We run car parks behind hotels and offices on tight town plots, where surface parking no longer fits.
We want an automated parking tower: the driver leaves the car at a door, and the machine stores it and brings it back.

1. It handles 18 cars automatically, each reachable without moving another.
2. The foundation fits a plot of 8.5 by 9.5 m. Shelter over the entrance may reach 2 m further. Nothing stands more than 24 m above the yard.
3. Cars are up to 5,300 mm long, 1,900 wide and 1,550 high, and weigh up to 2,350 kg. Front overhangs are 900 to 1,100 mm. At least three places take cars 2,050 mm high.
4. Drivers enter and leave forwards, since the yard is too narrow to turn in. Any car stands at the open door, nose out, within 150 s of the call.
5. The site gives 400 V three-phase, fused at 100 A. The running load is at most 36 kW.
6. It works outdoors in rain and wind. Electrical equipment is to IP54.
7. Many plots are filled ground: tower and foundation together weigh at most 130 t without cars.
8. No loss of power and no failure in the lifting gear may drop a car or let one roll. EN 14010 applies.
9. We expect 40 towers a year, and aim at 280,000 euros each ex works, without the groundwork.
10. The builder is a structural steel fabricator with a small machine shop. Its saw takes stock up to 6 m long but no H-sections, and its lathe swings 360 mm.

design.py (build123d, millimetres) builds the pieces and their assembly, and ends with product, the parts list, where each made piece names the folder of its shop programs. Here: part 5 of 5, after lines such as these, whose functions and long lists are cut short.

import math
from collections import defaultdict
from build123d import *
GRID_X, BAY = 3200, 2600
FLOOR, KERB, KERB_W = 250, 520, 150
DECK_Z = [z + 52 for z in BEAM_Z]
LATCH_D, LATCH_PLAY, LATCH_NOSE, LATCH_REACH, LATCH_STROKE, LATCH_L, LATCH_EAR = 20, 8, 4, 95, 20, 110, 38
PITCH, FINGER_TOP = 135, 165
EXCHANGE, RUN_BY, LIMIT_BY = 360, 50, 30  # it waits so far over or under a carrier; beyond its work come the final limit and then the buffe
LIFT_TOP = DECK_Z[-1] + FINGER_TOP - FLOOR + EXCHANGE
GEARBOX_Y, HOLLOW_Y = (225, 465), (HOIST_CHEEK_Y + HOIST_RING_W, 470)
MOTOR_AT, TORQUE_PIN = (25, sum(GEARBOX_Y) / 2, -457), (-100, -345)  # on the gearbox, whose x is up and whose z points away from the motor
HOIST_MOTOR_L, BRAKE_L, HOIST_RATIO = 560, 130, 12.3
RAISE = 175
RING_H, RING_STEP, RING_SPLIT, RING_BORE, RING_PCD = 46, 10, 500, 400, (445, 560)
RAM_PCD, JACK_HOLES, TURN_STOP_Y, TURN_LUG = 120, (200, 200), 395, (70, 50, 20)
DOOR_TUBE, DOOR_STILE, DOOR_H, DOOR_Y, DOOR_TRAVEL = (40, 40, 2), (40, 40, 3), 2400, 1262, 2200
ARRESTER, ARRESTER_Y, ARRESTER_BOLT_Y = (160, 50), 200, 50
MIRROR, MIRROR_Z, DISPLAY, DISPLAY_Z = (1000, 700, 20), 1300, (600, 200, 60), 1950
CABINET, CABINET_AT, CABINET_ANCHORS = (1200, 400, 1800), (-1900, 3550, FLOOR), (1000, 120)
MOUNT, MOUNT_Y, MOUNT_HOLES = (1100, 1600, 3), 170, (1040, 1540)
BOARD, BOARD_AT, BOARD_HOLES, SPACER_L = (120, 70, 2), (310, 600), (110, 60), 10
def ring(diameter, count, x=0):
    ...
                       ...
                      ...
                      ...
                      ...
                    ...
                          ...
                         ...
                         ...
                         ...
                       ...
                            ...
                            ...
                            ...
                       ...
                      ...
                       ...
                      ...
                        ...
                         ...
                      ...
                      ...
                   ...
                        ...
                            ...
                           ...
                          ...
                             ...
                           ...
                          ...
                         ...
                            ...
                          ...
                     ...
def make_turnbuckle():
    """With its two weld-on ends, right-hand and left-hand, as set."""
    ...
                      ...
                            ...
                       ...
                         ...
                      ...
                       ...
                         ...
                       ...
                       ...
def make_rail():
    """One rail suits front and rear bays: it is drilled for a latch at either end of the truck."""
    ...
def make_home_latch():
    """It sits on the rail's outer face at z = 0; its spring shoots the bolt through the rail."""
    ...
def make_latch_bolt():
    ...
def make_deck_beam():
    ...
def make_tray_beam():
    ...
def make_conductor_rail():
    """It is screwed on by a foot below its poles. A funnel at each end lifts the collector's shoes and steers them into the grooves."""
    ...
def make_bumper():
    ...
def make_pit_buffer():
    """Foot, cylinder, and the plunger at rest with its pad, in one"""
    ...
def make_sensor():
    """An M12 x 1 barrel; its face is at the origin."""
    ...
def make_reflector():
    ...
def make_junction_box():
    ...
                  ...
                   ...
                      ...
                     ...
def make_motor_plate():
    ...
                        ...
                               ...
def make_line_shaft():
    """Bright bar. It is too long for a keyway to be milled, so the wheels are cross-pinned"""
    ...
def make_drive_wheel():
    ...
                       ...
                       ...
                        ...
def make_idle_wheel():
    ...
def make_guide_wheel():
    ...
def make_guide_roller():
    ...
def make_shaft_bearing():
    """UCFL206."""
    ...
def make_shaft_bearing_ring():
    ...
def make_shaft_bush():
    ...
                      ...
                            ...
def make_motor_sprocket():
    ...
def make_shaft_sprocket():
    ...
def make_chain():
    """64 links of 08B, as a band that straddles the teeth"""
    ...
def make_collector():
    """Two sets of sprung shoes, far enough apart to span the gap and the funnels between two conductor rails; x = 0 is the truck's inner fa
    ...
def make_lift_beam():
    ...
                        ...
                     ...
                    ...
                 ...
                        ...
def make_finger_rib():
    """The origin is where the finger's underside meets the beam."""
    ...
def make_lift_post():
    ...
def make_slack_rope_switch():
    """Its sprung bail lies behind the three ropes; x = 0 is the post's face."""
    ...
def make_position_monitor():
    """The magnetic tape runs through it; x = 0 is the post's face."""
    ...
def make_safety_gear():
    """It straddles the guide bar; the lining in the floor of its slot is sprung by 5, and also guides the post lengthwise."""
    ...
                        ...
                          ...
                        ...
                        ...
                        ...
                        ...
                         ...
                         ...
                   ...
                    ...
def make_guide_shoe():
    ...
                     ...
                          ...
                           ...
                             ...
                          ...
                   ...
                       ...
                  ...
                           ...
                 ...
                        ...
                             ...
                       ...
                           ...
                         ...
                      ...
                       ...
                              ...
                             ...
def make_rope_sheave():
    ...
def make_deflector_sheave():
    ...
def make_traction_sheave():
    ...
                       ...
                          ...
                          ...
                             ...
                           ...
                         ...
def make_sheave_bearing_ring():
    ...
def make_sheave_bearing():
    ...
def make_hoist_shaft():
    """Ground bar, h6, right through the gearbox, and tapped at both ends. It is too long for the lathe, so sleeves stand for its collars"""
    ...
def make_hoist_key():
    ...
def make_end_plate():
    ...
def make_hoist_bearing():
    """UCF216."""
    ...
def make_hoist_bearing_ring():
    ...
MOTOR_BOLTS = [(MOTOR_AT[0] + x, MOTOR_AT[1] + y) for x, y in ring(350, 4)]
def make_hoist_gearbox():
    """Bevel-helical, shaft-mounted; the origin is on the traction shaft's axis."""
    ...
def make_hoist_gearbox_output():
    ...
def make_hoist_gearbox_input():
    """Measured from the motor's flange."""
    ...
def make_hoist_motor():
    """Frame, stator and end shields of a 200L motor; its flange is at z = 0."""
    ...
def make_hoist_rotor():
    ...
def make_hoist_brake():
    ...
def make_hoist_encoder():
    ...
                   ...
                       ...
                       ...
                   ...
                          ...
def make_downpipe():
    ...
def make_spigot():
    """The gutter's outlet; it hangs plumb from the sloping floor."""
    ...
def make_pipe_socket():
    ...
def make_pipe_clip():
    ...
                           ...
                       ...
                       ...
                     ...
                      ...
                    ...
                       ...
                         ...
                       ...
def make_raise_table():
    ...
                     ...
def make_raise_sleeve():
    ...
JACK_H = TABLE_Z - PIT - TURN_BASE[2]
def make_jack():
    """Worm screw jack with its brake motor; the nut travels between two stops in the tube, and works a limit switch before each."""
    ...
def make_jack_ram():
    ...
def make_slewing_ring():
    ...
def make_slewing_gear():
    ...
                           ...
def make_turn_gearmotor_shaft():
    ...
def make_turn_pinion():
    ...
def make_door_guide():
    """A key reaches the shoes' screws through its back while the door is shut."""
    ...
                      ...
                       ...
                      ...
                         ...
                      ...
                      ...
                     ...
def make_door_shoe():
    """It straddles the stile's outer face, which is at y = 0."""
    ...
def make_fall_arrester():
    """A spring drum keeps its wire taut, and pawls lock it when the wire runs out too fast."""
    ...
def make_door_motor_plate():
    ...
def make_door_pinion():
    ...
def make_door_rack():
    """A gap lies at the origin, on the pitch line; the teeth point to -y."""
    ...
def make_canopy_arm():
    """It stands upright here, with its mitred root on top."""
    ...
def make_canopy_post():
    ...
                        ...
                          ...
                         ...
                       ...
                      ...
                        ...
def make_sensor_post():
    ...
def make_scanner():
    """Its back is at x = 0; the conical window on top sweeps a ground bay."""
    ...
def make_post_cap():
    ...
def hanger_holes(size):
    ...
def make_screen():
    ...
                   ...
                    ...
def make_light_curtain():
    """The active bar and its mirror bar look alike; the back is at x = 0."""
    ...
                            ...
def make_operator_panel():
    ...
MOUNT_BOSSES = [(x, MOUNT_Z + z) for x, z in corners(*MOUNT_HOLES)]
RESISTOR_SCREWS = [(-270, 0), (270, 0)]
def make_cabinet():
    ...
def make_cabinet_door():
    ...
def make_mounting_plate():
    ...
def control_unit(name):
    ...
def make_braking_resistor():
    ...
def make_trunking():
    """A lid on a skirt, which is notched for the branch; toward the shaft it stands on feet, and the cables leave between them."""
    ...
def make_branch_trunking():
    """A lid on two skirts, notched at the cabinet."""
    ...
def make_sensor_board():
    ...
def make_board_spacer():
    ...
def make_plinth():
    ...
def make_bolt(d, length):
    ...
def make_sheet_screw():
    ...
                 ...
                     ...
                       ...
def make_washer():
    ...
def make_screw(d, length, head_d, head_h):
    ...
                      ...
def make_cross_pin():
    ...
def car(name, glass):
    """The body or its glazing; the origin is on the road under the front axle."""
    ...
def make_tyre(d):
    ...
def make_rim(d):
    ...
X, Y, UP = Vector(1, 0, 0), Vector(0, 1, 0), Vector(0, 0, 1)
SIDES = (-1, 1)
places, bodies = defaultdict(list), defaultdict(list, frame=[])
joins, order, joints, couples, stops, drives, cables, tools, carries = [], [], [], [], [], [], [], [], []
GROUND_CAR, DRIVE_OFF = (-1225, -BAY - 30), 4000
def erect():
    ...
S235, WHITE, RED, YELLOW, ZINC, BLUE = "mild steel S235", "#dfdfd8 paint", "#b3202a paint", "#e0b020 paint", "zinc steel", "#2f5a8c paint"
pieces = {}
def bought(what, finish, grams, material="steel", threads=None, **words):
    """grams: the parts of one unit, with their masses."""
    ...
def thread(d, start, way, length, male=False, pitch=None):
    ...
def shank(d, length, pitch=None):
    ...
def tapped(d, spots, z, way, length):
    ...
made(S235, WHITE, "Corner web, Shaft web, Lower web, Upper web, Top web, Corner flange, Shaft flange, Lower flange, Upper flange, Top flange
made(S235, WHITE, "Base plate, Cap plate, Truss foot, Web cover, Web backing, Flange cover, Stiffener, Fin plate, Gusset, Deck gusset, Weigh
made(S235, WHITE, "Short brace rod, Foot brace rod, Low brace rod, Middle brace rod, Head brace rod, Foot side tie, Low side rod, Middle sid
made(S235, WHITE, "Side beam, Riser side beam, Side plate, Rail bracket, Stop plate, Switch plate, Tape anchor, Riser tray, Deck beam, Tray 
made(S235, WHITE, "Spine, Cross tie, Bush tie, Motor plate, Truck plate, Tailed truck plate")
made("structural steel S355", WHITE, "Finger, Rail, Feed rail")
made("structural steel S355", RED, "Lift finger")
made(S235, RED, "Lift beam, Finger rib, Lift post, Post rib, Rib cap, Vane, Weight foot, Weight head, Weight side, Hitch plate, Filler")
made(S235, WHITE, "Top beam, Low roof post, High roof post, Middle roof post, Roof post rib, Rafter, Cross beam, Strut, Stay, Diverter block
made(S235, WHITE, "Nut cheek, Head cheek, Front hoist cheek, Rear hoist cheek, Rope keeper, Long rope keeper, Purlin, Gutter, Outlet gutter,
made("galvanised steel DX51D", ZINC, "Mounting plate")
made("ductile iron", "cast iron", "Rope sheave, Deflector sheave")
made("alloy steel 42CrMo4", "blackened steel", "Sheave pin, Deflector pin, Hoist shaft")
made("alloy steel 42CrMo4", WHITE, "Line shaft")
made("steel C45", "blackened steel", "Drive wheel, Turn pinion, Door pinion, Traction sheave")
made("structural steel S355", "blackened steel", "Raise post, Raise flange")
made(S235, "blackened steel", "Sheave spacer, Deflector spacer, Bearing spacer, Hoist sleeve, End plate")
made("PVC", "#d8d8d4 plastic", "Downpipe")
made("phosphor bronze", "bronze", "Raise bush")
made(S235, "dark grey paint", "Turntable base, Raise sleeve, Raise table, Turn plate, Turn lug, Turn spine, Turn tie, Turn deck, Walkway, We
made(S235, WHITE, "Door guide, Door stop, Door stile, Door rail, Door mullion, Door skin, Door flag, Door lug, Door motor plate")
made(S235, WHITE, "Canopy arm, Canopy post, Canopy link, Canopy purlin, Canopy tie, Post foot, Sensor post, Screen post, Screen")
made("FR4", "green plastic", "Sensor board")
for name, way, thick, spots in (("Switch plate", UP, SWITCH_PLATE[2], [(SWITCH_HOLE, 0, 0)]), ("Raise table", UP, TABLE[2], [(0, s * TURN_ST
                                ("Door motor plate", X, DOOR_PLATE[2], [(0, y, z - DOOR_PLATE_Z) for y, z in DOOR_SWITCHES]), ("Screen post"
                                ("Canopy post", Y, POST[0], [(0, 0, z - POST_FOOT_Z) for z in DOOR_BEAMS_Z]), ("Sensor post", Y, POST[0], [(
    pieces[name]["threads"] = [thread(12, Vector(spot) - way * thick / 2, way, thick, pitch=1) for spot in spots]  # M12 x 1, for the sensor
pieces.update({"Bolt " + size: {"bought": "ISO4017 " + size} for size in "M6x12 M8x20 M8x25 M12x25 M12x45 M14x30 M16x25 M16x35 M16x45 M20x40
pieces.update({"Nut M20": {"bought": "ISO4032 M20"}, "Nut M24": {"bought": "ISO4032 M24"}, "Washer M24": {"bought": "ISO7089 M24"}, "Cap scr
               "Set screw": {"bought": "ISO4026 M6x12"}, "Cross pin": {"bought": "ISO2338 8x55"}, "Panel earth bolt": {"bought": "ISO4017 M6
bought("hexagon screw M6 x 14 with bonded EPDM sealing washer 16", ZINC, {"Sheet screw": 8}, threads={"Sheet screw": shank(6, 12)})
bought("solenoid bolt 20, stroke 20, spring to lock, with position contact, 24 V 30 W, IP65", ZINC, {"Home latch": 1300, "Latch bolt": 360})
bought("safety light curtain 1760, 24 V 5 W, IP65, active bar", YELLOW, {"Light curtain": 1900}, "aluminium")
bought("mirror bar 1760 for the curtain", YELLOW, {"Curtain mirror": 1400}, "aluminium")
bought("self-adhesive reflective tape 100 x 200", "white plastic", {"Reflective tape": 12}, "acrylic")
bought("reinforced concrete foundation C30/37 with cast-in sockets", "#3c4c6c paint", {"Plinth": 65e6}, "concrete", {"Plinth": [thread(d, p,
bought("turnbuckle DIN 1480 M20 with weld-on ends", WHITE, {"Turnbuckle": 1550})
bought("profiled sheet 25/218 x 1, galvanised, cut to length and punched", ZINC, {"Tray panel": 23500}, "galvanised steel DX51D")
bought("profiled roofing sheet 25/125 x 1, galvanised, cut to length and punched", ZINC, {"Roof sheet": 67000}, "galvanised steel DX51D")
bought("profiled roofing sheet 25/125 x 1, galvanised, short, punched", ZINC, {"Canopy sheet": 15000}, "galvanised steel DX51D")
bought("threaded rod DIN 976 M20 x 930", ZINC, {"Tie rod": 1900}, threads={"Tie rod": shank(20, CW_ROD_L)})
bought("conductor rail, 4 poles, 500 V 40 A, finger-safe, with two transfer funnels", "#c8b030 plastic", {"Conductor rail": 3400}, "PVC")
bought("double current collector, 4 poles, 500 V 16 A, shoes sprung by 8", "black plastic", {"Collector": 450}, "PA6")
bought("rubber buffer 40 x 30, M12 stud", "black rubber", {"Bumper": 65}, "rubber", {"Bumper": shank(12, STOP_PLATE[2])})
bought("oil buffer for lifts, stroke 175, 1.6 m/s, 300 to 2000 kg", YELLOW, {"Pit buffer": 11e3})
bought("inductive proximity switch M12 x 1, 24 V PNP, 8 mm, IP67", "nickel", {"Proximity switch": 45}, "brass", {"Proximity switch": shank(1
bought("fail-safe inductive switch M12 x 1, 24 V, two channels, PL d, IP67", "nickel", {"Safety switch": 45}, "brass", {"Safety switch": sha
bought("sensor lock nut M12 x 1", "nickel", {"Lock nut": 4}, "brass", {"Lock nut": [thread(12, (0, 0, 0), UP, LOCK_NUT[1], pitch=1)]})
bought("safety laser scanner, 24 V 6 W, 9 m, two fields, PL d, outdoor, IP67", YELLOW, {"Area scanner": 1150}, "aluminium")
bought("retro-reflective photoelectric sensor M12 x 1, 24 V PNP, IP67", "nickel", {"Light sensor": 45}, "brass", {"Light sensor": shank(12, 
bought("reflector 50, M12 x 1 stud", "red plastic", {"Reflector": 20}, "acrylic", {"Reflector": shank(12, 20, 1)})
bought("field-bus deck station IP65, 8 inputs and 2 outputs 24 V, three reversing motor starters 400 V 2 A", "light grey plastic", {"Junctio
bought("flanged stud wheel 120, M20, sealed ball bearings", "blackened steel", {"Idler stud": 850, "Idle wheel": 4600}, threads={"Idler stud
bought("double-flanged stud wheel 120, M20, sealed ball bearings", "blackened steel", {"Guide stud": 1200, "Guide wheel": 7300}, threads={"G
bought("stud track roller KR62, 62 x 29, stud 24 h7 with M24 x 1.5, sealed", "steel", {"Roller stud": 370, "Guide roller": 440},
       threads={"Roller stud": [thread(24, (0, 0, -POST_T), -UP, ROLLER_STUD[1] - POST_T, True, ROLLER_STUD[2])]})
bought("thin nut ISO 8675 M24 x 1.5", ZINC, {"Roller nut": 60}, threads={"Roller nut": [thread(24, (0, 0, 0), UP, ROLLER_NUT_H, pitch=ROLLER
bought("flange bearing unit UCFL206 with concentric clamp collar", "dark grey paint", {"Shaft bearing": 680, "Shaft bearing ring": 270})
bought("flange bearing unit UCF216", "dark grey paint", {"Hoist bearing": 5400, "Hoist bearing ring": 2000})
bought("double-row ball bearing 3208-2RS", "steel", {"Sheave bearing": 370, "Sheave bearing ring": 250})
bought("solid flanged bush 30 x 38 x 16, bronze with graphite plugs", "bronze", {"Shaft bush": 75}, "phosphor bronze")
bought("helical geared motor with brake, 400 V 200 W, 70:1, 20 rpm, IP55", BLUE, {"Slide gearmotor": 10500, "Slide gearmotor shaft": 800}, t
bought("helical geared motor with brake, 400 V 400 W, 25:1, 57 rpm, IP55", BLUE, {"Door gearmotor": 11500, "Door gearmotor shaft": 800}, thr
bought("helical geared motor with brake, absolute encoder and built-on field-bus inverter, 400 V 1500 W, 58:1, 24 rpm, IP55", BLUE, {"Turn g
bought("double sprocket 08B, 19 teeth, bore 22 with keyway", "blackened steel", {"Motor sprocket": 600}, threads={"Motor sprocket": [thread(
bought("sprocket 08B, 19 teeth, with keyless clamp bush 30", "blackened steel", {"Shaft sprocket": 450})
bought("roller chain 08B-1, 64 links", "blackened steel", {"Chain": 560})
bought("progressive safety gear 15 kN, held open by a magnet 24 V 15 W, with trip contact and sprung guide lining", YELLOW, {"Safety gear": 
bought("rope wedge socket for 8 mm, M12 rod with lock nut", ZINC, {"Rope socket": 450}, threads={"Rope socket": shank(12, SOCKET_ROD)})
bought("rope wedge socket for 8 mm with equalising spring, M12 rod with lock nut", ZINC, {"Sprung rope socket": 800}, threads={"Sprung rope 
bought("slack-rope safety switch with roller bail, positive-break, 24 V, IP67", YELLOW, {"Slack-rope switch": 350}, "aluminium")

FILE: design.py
bought("safe position and overspeed monitor for magnetic tape, SIL 3, 24 V 8 W, with battery and trip output, IP65", "aluminium", {"Position monitor": 1600}, "aluminium")
bought("sliding guide shoe with sprung liner, for a 6 mm blade", "black plastic", {"Guide shoe": 450}, "PA6")
bought("parallel key DIN 6885 A 22 x 14 x 180", "steel", {"Hoist key": 425})
bought("bevel-helical gearbox, shaft-mounted, bore 80, 12.3:1, 5000 N m", BLUE, {"Hoist gearbox": 160e3, "Hoist gearbox output": 14e3, "Hoist gearbox input": 13e3},
       threads={"Hoist gearbox": [*tapped(16, MOTOR_BOLTS, MOTOR_AT[2], UP, 25), thread(24, (TORQUE_PIN[0], GEARBOX_Y[0], TORQUE_PIN[1]), Y, 45)]})
bought("induction motor IEC 200L B5, 400 V 30 kW, 1470 rpm, IP55", BLUE, {"Hoist motor": 165e3, "Hoist rotor": 70e3}, threads={"Hoist motor": tapped(12, ring(270, 4), -HOIST_MOTOR_L, UP, 30)})
bought("spring-applied brake 400 N m, 180 V 110 W, with hand release", "dark grey paint", {"Hoist brake": 32e3}, threads={"Hoist brake": tapped(6, [(-42, 0), (42, 0)], -BRAKE_L, UP, 15)})
bought("hollow-shaft incremental encoder 58, 1024 pulses, 24 V, IP65", "aluminium", {"Hoist encoder": 300}, "aluminium")
bought("ribbed end plug for tube 60 x 60", "black plastic", {"Post cap": 25}, "PA6")
bought("PVC pipe socket 110", "#d8d8d4 plastic", {"Pipe socket": 210}, "PVC")
bought("weld-on pipe clip 110", ZINC, {"Pipe clip": 350})
bought("worm screw jack actuator 50 kN with brake motor, 400 V 2200 W, and two limit switches", BLUE, {"Screw jack": 62e3, "Screw jack ram": 13e3}, threads={"Screw jack ram": tapped(12, ring(RAM_PCD, 4), JACK_H, -UP, 25)})
bought("ball slewing ring 500, external gear module 6, 108 hardened teeth, sealed", "blackened steel", {"Slewing ring": 26e3, "Slewing gear": 44e3},
       threads={"Slewing ring": tapped(16, ring(RING_PCD[0], 8), 0, UP, 32), "Slewing gear": tapped(16, ring(RING_PCD[1], 8), RING_STEP + RING_H, -UP, 32)})
bought("gear rack module 4, 25 x 40", ZINC, {"Door rack": 16e3})
bought("sliding door shoe for a 40 tube in a 50 channel, with sprung liner", "black plastic", {"Door shoe": 65}, "PA6")
bought("self-retracting load arrester 150 kg with 3 m of wire rope 4", YELLOW, {"Fall arrester": 3200}, "aluminium", {"Fall arrester": [thread(8, (0, s * ARRESTER_BOLT_Y, 0), X, 16) for s in SIDES]})
bought("walk-over floor trunking 50 high, galvanised tread plate, cut to length and notched", ZINC, {"Floor trunking": 68e3}, "galvanised steel DX51D")
bought("walk-over floor trunking 50 high, galvanised tread plate, wide, cut to length and notched", ZINC, {"Branch trunking": 19e3}, "galvanised steel DX51D")
bought("framed safety mirror 1000 x 700", "chrome", {"Mirror": 9000}, "glass", {"Mirror": [thread(6, (0, *spot), X, 14) for spot in hanger_holes(MIRROR)]})
bought("LED guidance display 24 V 20 W, IP65", "black plastic", {"Display": 3500}, "aluminium", {"Display": [thread(6, (0, *spot), X, 14) for spot in hanger_holes(DISPLAY)]})
bought("operator panel 24 V 8 W, IP65, with card reader and emergency stop switch", "light grey paint", {"Operator panel": 2600})
bought("floor-standing control cabinet 1200 x 400 x 1800, IP54, with filter fan", "light grey paint", {"Cabinet": 105e3, "Cabinet door": 38e3},
       threads={"Cabinet": [thread(8, (x, MOUNT_Y + MOUNT[2], z), Y, 20) for x, z in MOUNT_BOSSES] + tapped(6, RESISTOR_SCREWS, CABINET[2], -UP, 5)})  # its door's hinges are left out
bought("lift inverter 400 V 37 kW, 75 A, with safe torque off", "dark grey plastic", {"Inverter": 24e3}, "PC-ABS")
bought("contactors with motor circuit breakers, 400 V 25 A, 24 V coils", "light grey plastic", {"Contactor set": 3200}, "PA6")
bought("fused main switch 400 V 100 A", "light grey plastic", {"Isolator": 1800}, "PA6")
bought("power supply 400 V to 24 V 10 A", "aluminium", {"Power supply": 1100}, "aluminium")
bought("PLC 24 V 12 W with field bus", "dark grey plastic", {"PLC": 800}, "PC-ABS")
bought("modular safety relay 24 V, ten two-channel inputs", "yellow plastic", {"Safety relay": 350}, "PA6")
bought("braking resistor 16 ohm 6 kW in a vented case", ZINC, {"Braking resistor": 12e3})
bought("hexagon spacer M3 x 10, male and female", "brass", {"Board spacer": 2}, "brass", {"Board spacer": [*shank(3, 6), thread(3, (0, 0, SPACER_L), -UP, 7)]})
for name, colour, kg in (("Crossover", "white", 1200), ("SUV", "#5a6078", 1420), ("Dark hatchback", "#22252c", 1000), ("Small saloon", "#aab0bc", 900), ("Saloon", "#1c2440", 1160), ("Hatchback", "white", 860)):
    bought("parked car", colour + " paint", {name: kg * 1e3}, prop=True)
    bought("parked car", "#10161f plastic", {name + " glazing": 30e3}, "glass", prop=True)
bought("parked car", "black rubber", {"Large tyre": 11e3, "Small tyre": 7e3}, "plastic", prop=True)
bought("parked car", "aluminium", {"Large rim": 10e3, "Small rim": 7e3}, "aluminium", prop=True)


def copies(name, piece):
    return [place * piece for place in places[name]]


if __name__ == "__main__":
    erect()
    assembly = Compound(children=[
        *copies("Plinth", make_plinth()),  # Plinth
        *copies("Pit buffer", make_pit_buffer()),  # Pit buffer
        *copies("Turntable base", make_turntable_base()),  # Turntable base
        *copies("Raise sleeve", make_raise_sleeve()),  # Raise sleeve
        *copies("Raise bush", make_raise_bush()),  # Raise bush
        *copies("Screw jack", make_jack()),  # Screw jack
        *copies("Screw jack ram", make_jack_ram()),  # Screw jack ram
        *copies("Bolt M16x35", make_bolt(16, 35)),  # Bolt M16x35
        *copies("Bolt M24x160", make_bolt(24, 160)),  # Bolt M24x160
        *copies("Raise table", make_raise_table()),  # Raise table
        *copies("Raise post", make_raise_post()),  # Raise post
        *copies("Raise flange", make_raise_flange()),  # Raise flange
        *copies("Bolt M20x60", make_bolt(20, 60)),  # Bolt M20x60
        *copies("Turn gearmotor", make_turn_gearmotor()),  # Turn gearmotor
        *copies("Turn gearmotor shaft", make_turn_gearmotor_shaft()),  # Turn gearmotor shaft
        *copies("Bolt M12x45", make_bolt(12, 45)),  # Bolt M12x45
        *copies("Slewing ring", make_slewing_ring()),  # Slewing ring
        *copies("Slewing gear", make_slewing_gear()),  # Slewing gear
        *copies("Bolt M16x45", make_bolt(16, 45)),  # Bolt M16x45
        *copies("Turn pinion", make_turn_pinion()),  # Turn pinion
        *copies("Set screw", make_set_screw()),  # Set screw
        *copies("Proximity switch", make_sensor()),  # Proximity switch
        *copies("Safety switch", make_sensor()),  # Safety switch
        *copies("Lock nut", make_lock_nut()),  # Lock nut
        *copies("Turn plate", make_turn_plate()),  # Turn plate
        *copies("Turn lug", make_turn_lug()),  # Turn lug
        *copies("Turn spine", make_turn_spine()),  # Turn spine
        *copies("Turn tie", make_turn_tie()),  # Turn tie
        *copies("Finger", make_finger()),  # Finger
        *copies("Turn deck", make_turn_deck()),  # Turn deck
        *copies("Bolt M6x12", make_bolt(6, 12)),  # Bolt M6x12
        *copies("Walkway", make_walkway()),  # Walkway
        *copies("Corner web", make_corner_web()),  # Corner web
        *copies("Corner flange", make_corner_flange()),  # Corner flange
        *copies("Stiffener", make_stiffener()),  # Stiffener
        *copies("Gusset", make_gusset()),  # Gusset
        *copies("Fin plate", make_fin_plate()),  # Fin plate
        *copies("Base plate", make_base_plate()),  # Base plate
        *copies("Washer M24", make_washer()),  # Washer M24
        *copies("Lower web", make_lower_web()),  # Lower web
        *copies("Lower flange", make_lower_flange()),  # Lower flange
        *copies("Side beam", make_side_beam()),  # Side beam
        *copies("Side plate", make_side_plate()),  # Side plate
        *copies("Rail bracket", make_rail_bracket()),  # Rail bracket
        *copies("Feed rail", make_feed_rail()),  # Feed rail
        *copies("Switch plate", make_switch_plate()),  # Switch plate
        *copies("Rail", make_rail()),  # Rail
        *copies("Stop plate", make_stop_plate()),  # Stop plate
        *copies("Home latch", make_home_latch()),  # Home latch
        *copies("Latch bolt", make_latch_bolt()),  # Latch bolt
        *copies("Shaft web", make_shaft_web()),  # Shaft web
        *copies("Shaft flange", make_shaft_flange()),  # Shaft flange
        *copies("Shaft guide bar", make_shaft_guide_bar()),  # Shaft guide bar
        *copies("Lower guide bar", make_lower_guide_bar()),  # Lower guide bar
        *copies("Riser side beam", make_riser_side_beam()),  # Riser side beam
        *copies("Bolt M20x45", make_bolt(20, 45)),  # Bolt M20x45
        *copies("Nut M20", make_nut(20)),  # Nut M20
        *copies("Lift beam", make_lift_beam()),  # Lift beam
        *copies("Lift finger", make_lift_finger()),  # Lift finger
        *copies("Finger rib", make_finger_rib()),  # Finger rib
        *copies("Lift post", make_lift_post()),  # Lift post
        *copies("Post rib", make_post_rib()),  # Post rib
        *copies("Rib cap", make_rib_cap()),  # Rib cap
        *copies("Vane", make_vane()),  # Vane
        *copies("Safety gear", make_safety_gear()),  # Safety gear
        *copies("Guide roller", make_guide_roller()),  # Guide roller
        *copies("Roller stud", make_roller_stud()),  # Roller stud
        *copies("Roller nut", make_roller_nut()),  # Roller nut
        *copies("Rope socket", make_rope_socket()),  # Rope socket
        *copies("Slack-rope switch", make_slack_rope_switch()),  # Slack-rope switch

        *copies("Position monitor", make_position_monitor()),  # Position monitor
        *copies("Upper web", make_upper_web()),  # Upper web
        *copies("Upper flange", make_upper_flange()),  # Upper flange
        *copies("Top web", make_top_web()),  # Top web
        *copies("Top flange", make_top_flange()),  # Top flange
        *copies("Cap plate", make_cap_plate()),  # Cap plate
        *copies("Deck gusset", make_deck_gusset()),  # Deck gusset
        *copies("Upper guide bar", make_upper_guide_bar()),  # Upper guide bar
        *copies("Web backing", make_web_backing()),  # Web backing
        *copies("Web cover", make_web_cover()),  # Web cover
        *copies("Bolt M20x40", make_bolt(20, 40)),  # Bolt M20x40
        *copies("Flange cover", make_flange_cover()),  # Flange cover
        *copies("Bolt M12x25", make_bolt(12, 25)),  # Bolt M12x25
        *copies("Foot side tie", make_foot_side_tie()),  # Foot side tie
        *copies("Low side rod", make_low_side_rod()),  # Low side rod
        *copies("Middle side rod", make_middle_side_rod()),  # Middle side rod
        *copies("Head side rod", make_head_side_rod()),  # Head side rod
        *copies("Riser tray", make_riser_tray()),  # Riser tray
        *copies("Weight guard", make_weight_guard()),  # Weight guard
        *copies("Tape anchor", make_tape_anchor()),  # Tape anchor
        *copies("Post foot", make_post_foot()),  # Post foot
        *copies("Screen post", make_screen_post()),  # Screen post
        *copies("Post cap", make_post_cap()),  # Post cap
        *copies("Screen", make_screen()),  # Screen
        *copies("Mirror", make_mirror()),  # Mirror
        *copies("Display", make_display()),  # Display
        *copies("Light sensor", make_sensor()),  # Light sensor
        *copies("Curtain mirror", make_light_curtain()),  # Curtain mirror
        *copies("Sensor post", make_sensor_post()),  # Sensor post
        *copies("Area scanner", make_scanner()),  # Area scanner
        *copies("Light curtain", make_light_curtain()),  # Light curtain
        *copies("Frame earth bolt", make_bolt(12, 20)),  # Frame earth bolt
        *copies("Junction box", make_junction_box()),  # Junction box
        *copies("Cabinet", make_cabinet()),  # Cabinet
        *copies("Mounting plate", make_mounting_plate()),  # Mounting plate
        *copies("Inverter", control_unit("Inverter")),  # Inverter
        *copies("Contactor set", control_unit("Contactor set")),  # Contactor set
        *copies("Isolator", control_unit("Isolator")),  # Isolator
        *copies("Power supply", control_unit("Power supply")),  # Power supply
        *copies("PLC", control_unit("PLC")),  # PLC
        *copies("Safety relay", control_unit("Safety relay")),  # Safety relay
        *copies("Panel earth bolt", make_bolt(6, 12)),  # Panel earth bolt
        *copies("Board spacer", make_board_spacer()),  # Board spacer
        *copies("Sensor board", make_sensor_board()),  # Sensor board
        *copies("Screw M3x6", make_screw(3, 6, 5.5, 3)),  # Screw M3x6
        *copies("Bolt M8x20", make_bolt(8, 20)),  # Bolt M8x20
        *copies("Braking resistor", make_braking_resistor()),  # Braking resistor
        *copies("Cabinet door", make_cabinet_door()),  # Cabinet door
        *copies("Floor trunking", make_trunking()),  # Floor trunking
        *copies("Branch trunking", make_branch_trunking()),  # Branch trunking
        *copies("Weight guide", make_weight_guide()),  # Weight guide
        *copies("Weight foot", make_weight_foot()),  # Weight foot
        *copies("Weight side", make_weight_side()),  # Weight side
        *copies("Weight head", make_weight_head()),  # Weight head
        *copies("Hitch plate", make_hitch_plate()),  # Hitch plate
        *copies("Filler", make_filler()),  # Filler
        *copies("Tie rod", make_tie_rod()),  # Tie rod
        *copies("Guide shoe", make_guide_shoe()),  # Guide shoe
        *copies("Sprung rope socket", make_sprung_socket()),  # Sprung rope socket
        *copies("Deck beam", make_deck_beam()),  # Deck beam
        *copies("Bolt M16x25", make_bolt(16, 25)),  # Bolt M16x25
        *copies("Deck rod", make_deck_rod()),  # Deck rod
        *copies("Tray beam", make_tray_beam()),  # Tray beam
        *copies("Tray panel", make_tray_panel()),  # Tray panel
        *copies("Sheet screw", make_sheet_screw()),  # Sheet screw
        *copies("Conductor rail", make_conductor_rail()),  # Conductor rail
        *copies("Cap screw M6x12", make_screw(6, 12, 10, 6)),  # Cap screw M6x12
        *copies("Bumper", make_bumper()),  # Bumper
        *copies("Spine", make_spine()),  # Spine
        *copies("Bush tie", make_bush_tie()),  # Bush tie
        *copies("Cross tie", make_cross_tie()),  # Cross tie
        *copies("Motor plate", make_motor_plate()),  # Motor plate
        *copies("Truck plate", make_truck_plate()),  # Truck plate
        *copies("Tailed truck plate", make_tailed_truck_plate()),  # Tailed truck plate
        *copies("Shaft bush", make_shaft_bush()),  # Shaft bush
        *copies("Shaft bearing ring", make_shaft_bearing_ring()),  # Shaft bearing ring
        *copies("Shaft bearing", make_shaft_bearing()),  # Shaft bearing
        *copies("Bolt M14x30", make_bolt(14, 30)),  # Bolt M14x30
        *copies("Slide gearmotor", make_gearmotor()),  # Slide gearmotor
        *copies("Slide gearmotor shaft", make_gearmotor_shaft()),  # Slide gearmotor shaft
        *copies("Motor sprocket", make_motor_sprocket()),  # Motor sprocket
        *copies("Shaft sprocket", make_shaft_sprocket()),  # Shaft sprocket
        *copies("Line shaft", make_line_shaft()),  # Line shaft
        *copies("Drive wheel", make_drive_wheel()),  # Drive wheel
        *copies("Cross pin", make_cross_pin()),  # Cross pin
        *copies("Chain", make_chain()),  # Chain
        *copies("Idler stud", make_idler_stud()),  # Idler stud
        *copies("Idle wheel", make_idle_wheel()),  # Idle wheel
        *copies("Guide stud", make_guide_stud()),  # Guide stud
        *copies("Guide wheel", make_guide_wheel()),  # Guide wheel
        *copies("Collector", make_collector()),  # Collector
        *copies("Bolt M8x25", make_bolt(8, 25)),  # Bolt M8x25
        *copies("Turnbuckle", make_turnbuckle()),  # Turnbuckle
        *copies("Short brace rod", make_short_brace_rod()),  # Short brace rod
        *copies("Foot brace rod", make_foot_brace_rod()),  # Foot brace rod
        *copies("Low brace rod", make_low_brace_rod()),  # Low brace rod
        *copies("Middle brace rod", make_middle_brace_rod()),  # Middle brace rod
        *copies("Head brace rod", make_head_brace_rod()),  # Head brace rod
        *copies("Top beam", make_top_beam()),  # Top beam
        *copies("Truss foot", make_truss_foot()),  # Truss foot
        *copies("Low roof post", make_low_roof_post()),  # Low roof post
        *copies("High roof post", make_high_roof_post()),  # High roof post
        *copies("Roof post rib", make_roof_post_rib()),  # Roof post rib
        *copies("Rafter", make_rafter()),  # Rafter
        *copies("Cross beam", make_cross_beam()),  # Cross beam
        *copies("Strut", make_strut()),  # Strut
        *copies("Stay", make_stay()),  # Stay
        *copies("Rope keeper", make_rope_keeper()),  # Rope keeper
        *copies("Long rope keeper", make_long_rope_keeper()),  # Long rope keeper
        *copies("Front hoist cheek", make_front_hoist_cheek()),  # Front hoist cheek
        *copies("Rear hoist cheek", make_rear_hoist_cheek()),  # Rear hoist cheek
        *copies("Torque arm", make_torque_arm()),  # Torque arm
        *copies("Diverter floor", make_diverter_floor()),  # Diverter floor
        *copies("Diverter block", make_diverter_block()),  # Diverter block
        *copies("Diverter lid", make_diverter_lid()),  # Diverter lid
        *copies("Nut cheek", make_nut_cheek()),  # Nut cheek
        *copies("Head cheek", make_head_cheek()),  # Head cheek
        *copies("Middle roof post", make_middle_roof_post()),  # Middle roof post
        *copies("Rope sheave", make_rope_sheave()),  # Rope sheave
        *copies("Sheave bearing", make_sheave_bearing()),  # Sheave bearing
        *copies("Sheave bearing ring", make_sheave_bearing_ring()),  # Sheave bearing ring
        *copies("Sheave spacer", make_sheave_spacer()),  # Sheave spacer
        *copies("Sheave pin", make_sheave_pin()),  # Sheave pin
        *copies("Nut M24", make_nut(24)),  # Nut M24
        *copies("Deflector sheave", make_deflector_sheave()),  # Deflector sheave
        *copies("Bearing spacer", make_bearing_spacer()),  # Bearing spacer
        *copies("Deflector spacer", make_deflector_spacer()),  # Deflector spacer
        *copies("Deflector pin", make_deflector_pin()),  # Deflector pin
        *copies("Traction sheave", make_traction_sheave()),  # Traction sheave
        *copies("Hoist shaft", make_hoist_shaft()),  # Hoist shaft
        *copies("Hoist key", make_hoist_key()),  # Hoist key
        *copies("Hoist sleeve", make_hoist_sleeve()),  # Hoist sleeve
        *copies("Hoist bearing", make_hoist_bearing()),  # Hoist bearing
        *copies("Hoist bearing ring", make_hoist_bearing_ring()),  # Hoist bearing ring
        *copies("End plate", make_end_plate()),  # End plate
        *copies("Hoist gearbox", make_hoist_gearbox()),  # Hoist gearbox
        *copies("Hoist gearbox output", make_hoist_gearbox_output()),  # Hoist gearbox output
        *copies("Hoist gearbox input", make_hoist_gearbox_input()),  # Hoist gearbox input
        *copies("Hoist motor", make_hoist_motor()),  # Hoist motor
        *copies("Hoist rotor", make_hoist_rotor()),  # Hoist rotor
        *copies("Hoist brake", make_hoist_brake()),  # Hoist brake
        *copies("Hoist encoder", make_hoist_encoder()),  # Hoist encoder
        *copies("Bolt M24x45", make_bolt(24, 45)),  # Bolt M24x45
        *copies("Purlin", make_purlin()),  # Purlin
        *copies("Outlet gutter", make_outlet_gutter()),  # Outlet gutter
        *copies("Spigot", make_spigot()),  # Spigot
        *copies("Gutter end", make_gutter_end()),  # Gutter end
        *copies("Gutter", make_gutter()),  # Gutter
        *copies("Roof sheet", make_roof_sheet()),  # Roof sheet
        *copies("Downpipe", make_downpipe()),  # Downpipe
        *copies("Pipe clip", make_pipe_clip()),  # Pipe clip
        *copies("Pipe socket", make_pipe_socket()),  # Pipe socket
        *copies("Door motor plate", make_door_motor_plate()),  # Door motor plate
        *copies("Door gearmotor", make_gearmotor()),  # Door gearmotor
        *copies("Door gearmotor shaft", make_gearmotor_shaft()),  # Door gearmotor shaft
        *copies("Door pinion", make_door_pinion()),  # Door pinion
        *copies("Door stile", make_door_stile()),  # Door stile
        *copies("Door rail", make_door_rail()),  # Door rail
        *copies("Door mullion", make_door_mullion()),  # Door mullion
        *copies("Door flag", make_door_flag()),  # Door flag
        *copies("Door lug", make_door_lug()),  # Door lug
        *copies("Door shoe", make_door_shoe()),  # Door shoe
        *copies("Fall arrester", make_fall_arrester()),  # Fall arrester
        *copies("Door skin", make_door_skin()),  # Door skin
        *copies("Reflective tape", make_reflective_tape()),  # Reflective tape
        *copies("Door rack", make_door_rack()),  # Door rack
        *copies("Door guide", make_door_guide()),  # Door guide
        *copies("Door stop", make_door_stop()),  # Door stop
        *copies("Canopy post", make_canopy_post()),  # Canopy post
        *copies("Canopy link", make_canopy_link()),  # Canopy link
        *copies("Canopy arm", make_canopy_arm()),  # Canopy arm
        *copies("Canopy tie", make_canopy_tie()),  # Canopy tie
        *copies("Canopy purlin", make_canopy_purlin()),  # Canopy purlin
        *copies("Canopy sheet", make_canopy_sheet()),  # Canopy sheet
        *copies("Operator panel", make_operator_panel()),  # Operator panel
        *copies("Reflector", make_reflector()),  # Reflector
        *copies("Crossover", car("Crossover", False)),  # Crossover
        *copies("Crossover glazing", car("Crossover", True)),  # Crossover glazing
        *copies("Large tyre", make_tyre(680)),  # Large tyre
        *copies("Large rim", make_rim(680)),  # Large rim
        *copies("SUV", car("SUV", False)),  # SUV
        *copies("SUV glazing", car("SUV", True)),  # SUV glazing
        *copies("Dark hatchback", car("Dark hatchback", False)),  # Dark hatchback
        *copies("Dark hatchback glazing", car("Dark hatchback", True)),  # Dark hatchback glazing
        *copies("Small tyre", make_tyre(600)),  # Small tyre
        *copies("Small rim", make_rim(600)),  # Small rim
        *copies("Small saloon", car("Small saloon", False)),  # Small saloon
        *copies("Small saloon glazing", car("Small saloon", True)),  # Small saloon glazing
        *copies("Saloon", car("Saloon", False)),  # Saloon
        *copies("Saloon glazing", car("Saloon", True)),  # Saloon glazing
        *copies("Hatchback", car("Hatchback", False)),  # Hatchback
        *copies("Hatchback glazing", car("Hatchback", True)),  # Hatchback glazing
    ])

    CALLED, LEVEL = "deck 2 front", DECK_Z[1] + FINGER_TOP - FLOOR
    product = {
        "name": "Comb-exchange parking tower",
        "yearly": 40,
        "pieces": pieces,
        "bodies": bodies,
        "joins": joins,
        "joints": joints,
        "stops": stops,
        "couples": couples,
        "drives": drives,
        "tools": tools,
        "carries": carries,
        # 400 V three-phase with earth, 100 A, from the site to the fused main switch (cable 26). From there:
        #   inverter, 75 A: hoist motor, 55 A (28), braking resistor (12), encoder (9, screened);
        #   breakers and contactors, 25 A: hoist brake (10), jack, turn and door gearmotors (12, 12, 10), the 24 V supply (8), and the power bus (16) to the
        #   deck stations, whose starters feed the three conductor rails of a deck (10); a carrier's collector feeds its gearmotor and brake, 0.7 A (8).
        # 24 V, 10 A, from the power supply: PLC, safety relay, sensor board, display (6), operator panel (10), light curtain and scanners (6), the two half-combs (6, flat),
        #   and the field bus (10) to the deck stations, which draw the latches, one at a time (6), and read the carriers' switches and the lift's level switches (5).
        #   The light sensors (5) reach the PLC over the sensor board. Straight to it go the lift's entry switch, the door's open switch, the turntable's two switches (5),
        #   the jack's limit switches (6), and the turn gearmotor's inverter and encoder (8); the table turns only when raised, and creeps the last 10 degrees.
        # Earth (10) goes to the panel's own bolt, and from there to the cabinet's door and the steelwork's own bolt; the rails' fourth pole earths the carriers.
        # The safety relay takes the inverter's torque off and drops the contactors, so that the brakes fall in. Each of its inputs has two channels and a cable of its own:
        #   the stop button, and both final limits, stop everything; the light curtain stops the door;
        #   the door's shut switch, and each scanner's field along the shaft's edge, stop lift, jack and turntable; anything in a ground bay stops the turntable;
        #   a half-comb's monitor stops the lift on a slack rope, on a tripped gear, when the halves are 20 apart, or at over 1.6 m/s in the last metre of the shaft.
        # The magnets of all four safety gears hang on one loop through both monitors, so overspeed of either half, or a difference of 50, trips all four at once.
        "cables": cables,
        "order": order,
        "show": [
            {"move": {"crossover": DRIVE_OFF, "turntable raise": RAISE}, "seconds": 0.5},  # the table turns only while the ground bays are empty
            {"move": {"turntable": 180}, "seconds": 0.7},
            {"move": {"turntable raise": 0, "crossover": 0}, "seconds": 0.4},
            {"move": {"door": DOOR_TRAVEL}, "seconds": 0.4},
            {"move": {"door": 0}, "seconds": 0.4},  # the lift runs only behind a shut door
            {"move": {"lift": LEVEL - EXCHANGE, CALLED + " latch": LATCH_STROKE}, "seconds": 0.5},
            {"move": {CALLED: BAY}, "seconds": 0.6},
            {"move": {"lift": LEVEL}, "seconds": 0.2, "steady": True},
            {"move": {"lift": LEVEL + EXCHANGE, "suv": EXCHANGE}, "seconds": 0.3},
            {"move": {"lift": LEVEL, "suv": 0}, "seconds": 0.3},
            {"move": {"lift": LEVEL - EXCHANGE}, "seconds": 0.2, "steady": True},
            {"move": {CALLED: 0}, "seconds": 0.6},
            {"move": {"lift": LIFT_TOP, CALLED + " latch": 0, "deck 9 rear latch": LATCH_STROKE}, "seconds": 0.9},
            {"move": {"deck 9 rear": BAY}, "seconds": 0.5},
            {"move": {"deck 9 rear": 0}, "seconds": 0.5},
            {"move": {"lift": 0, "deck 9 rear latch": 0}, "seconds": 0.9},
        ],
        "stands": False,
        "mounted": ["Plinth-1"],
        "spec": {"grams": 111e6, "volts": 400, "watts": 36000, "ip": 54},
    }
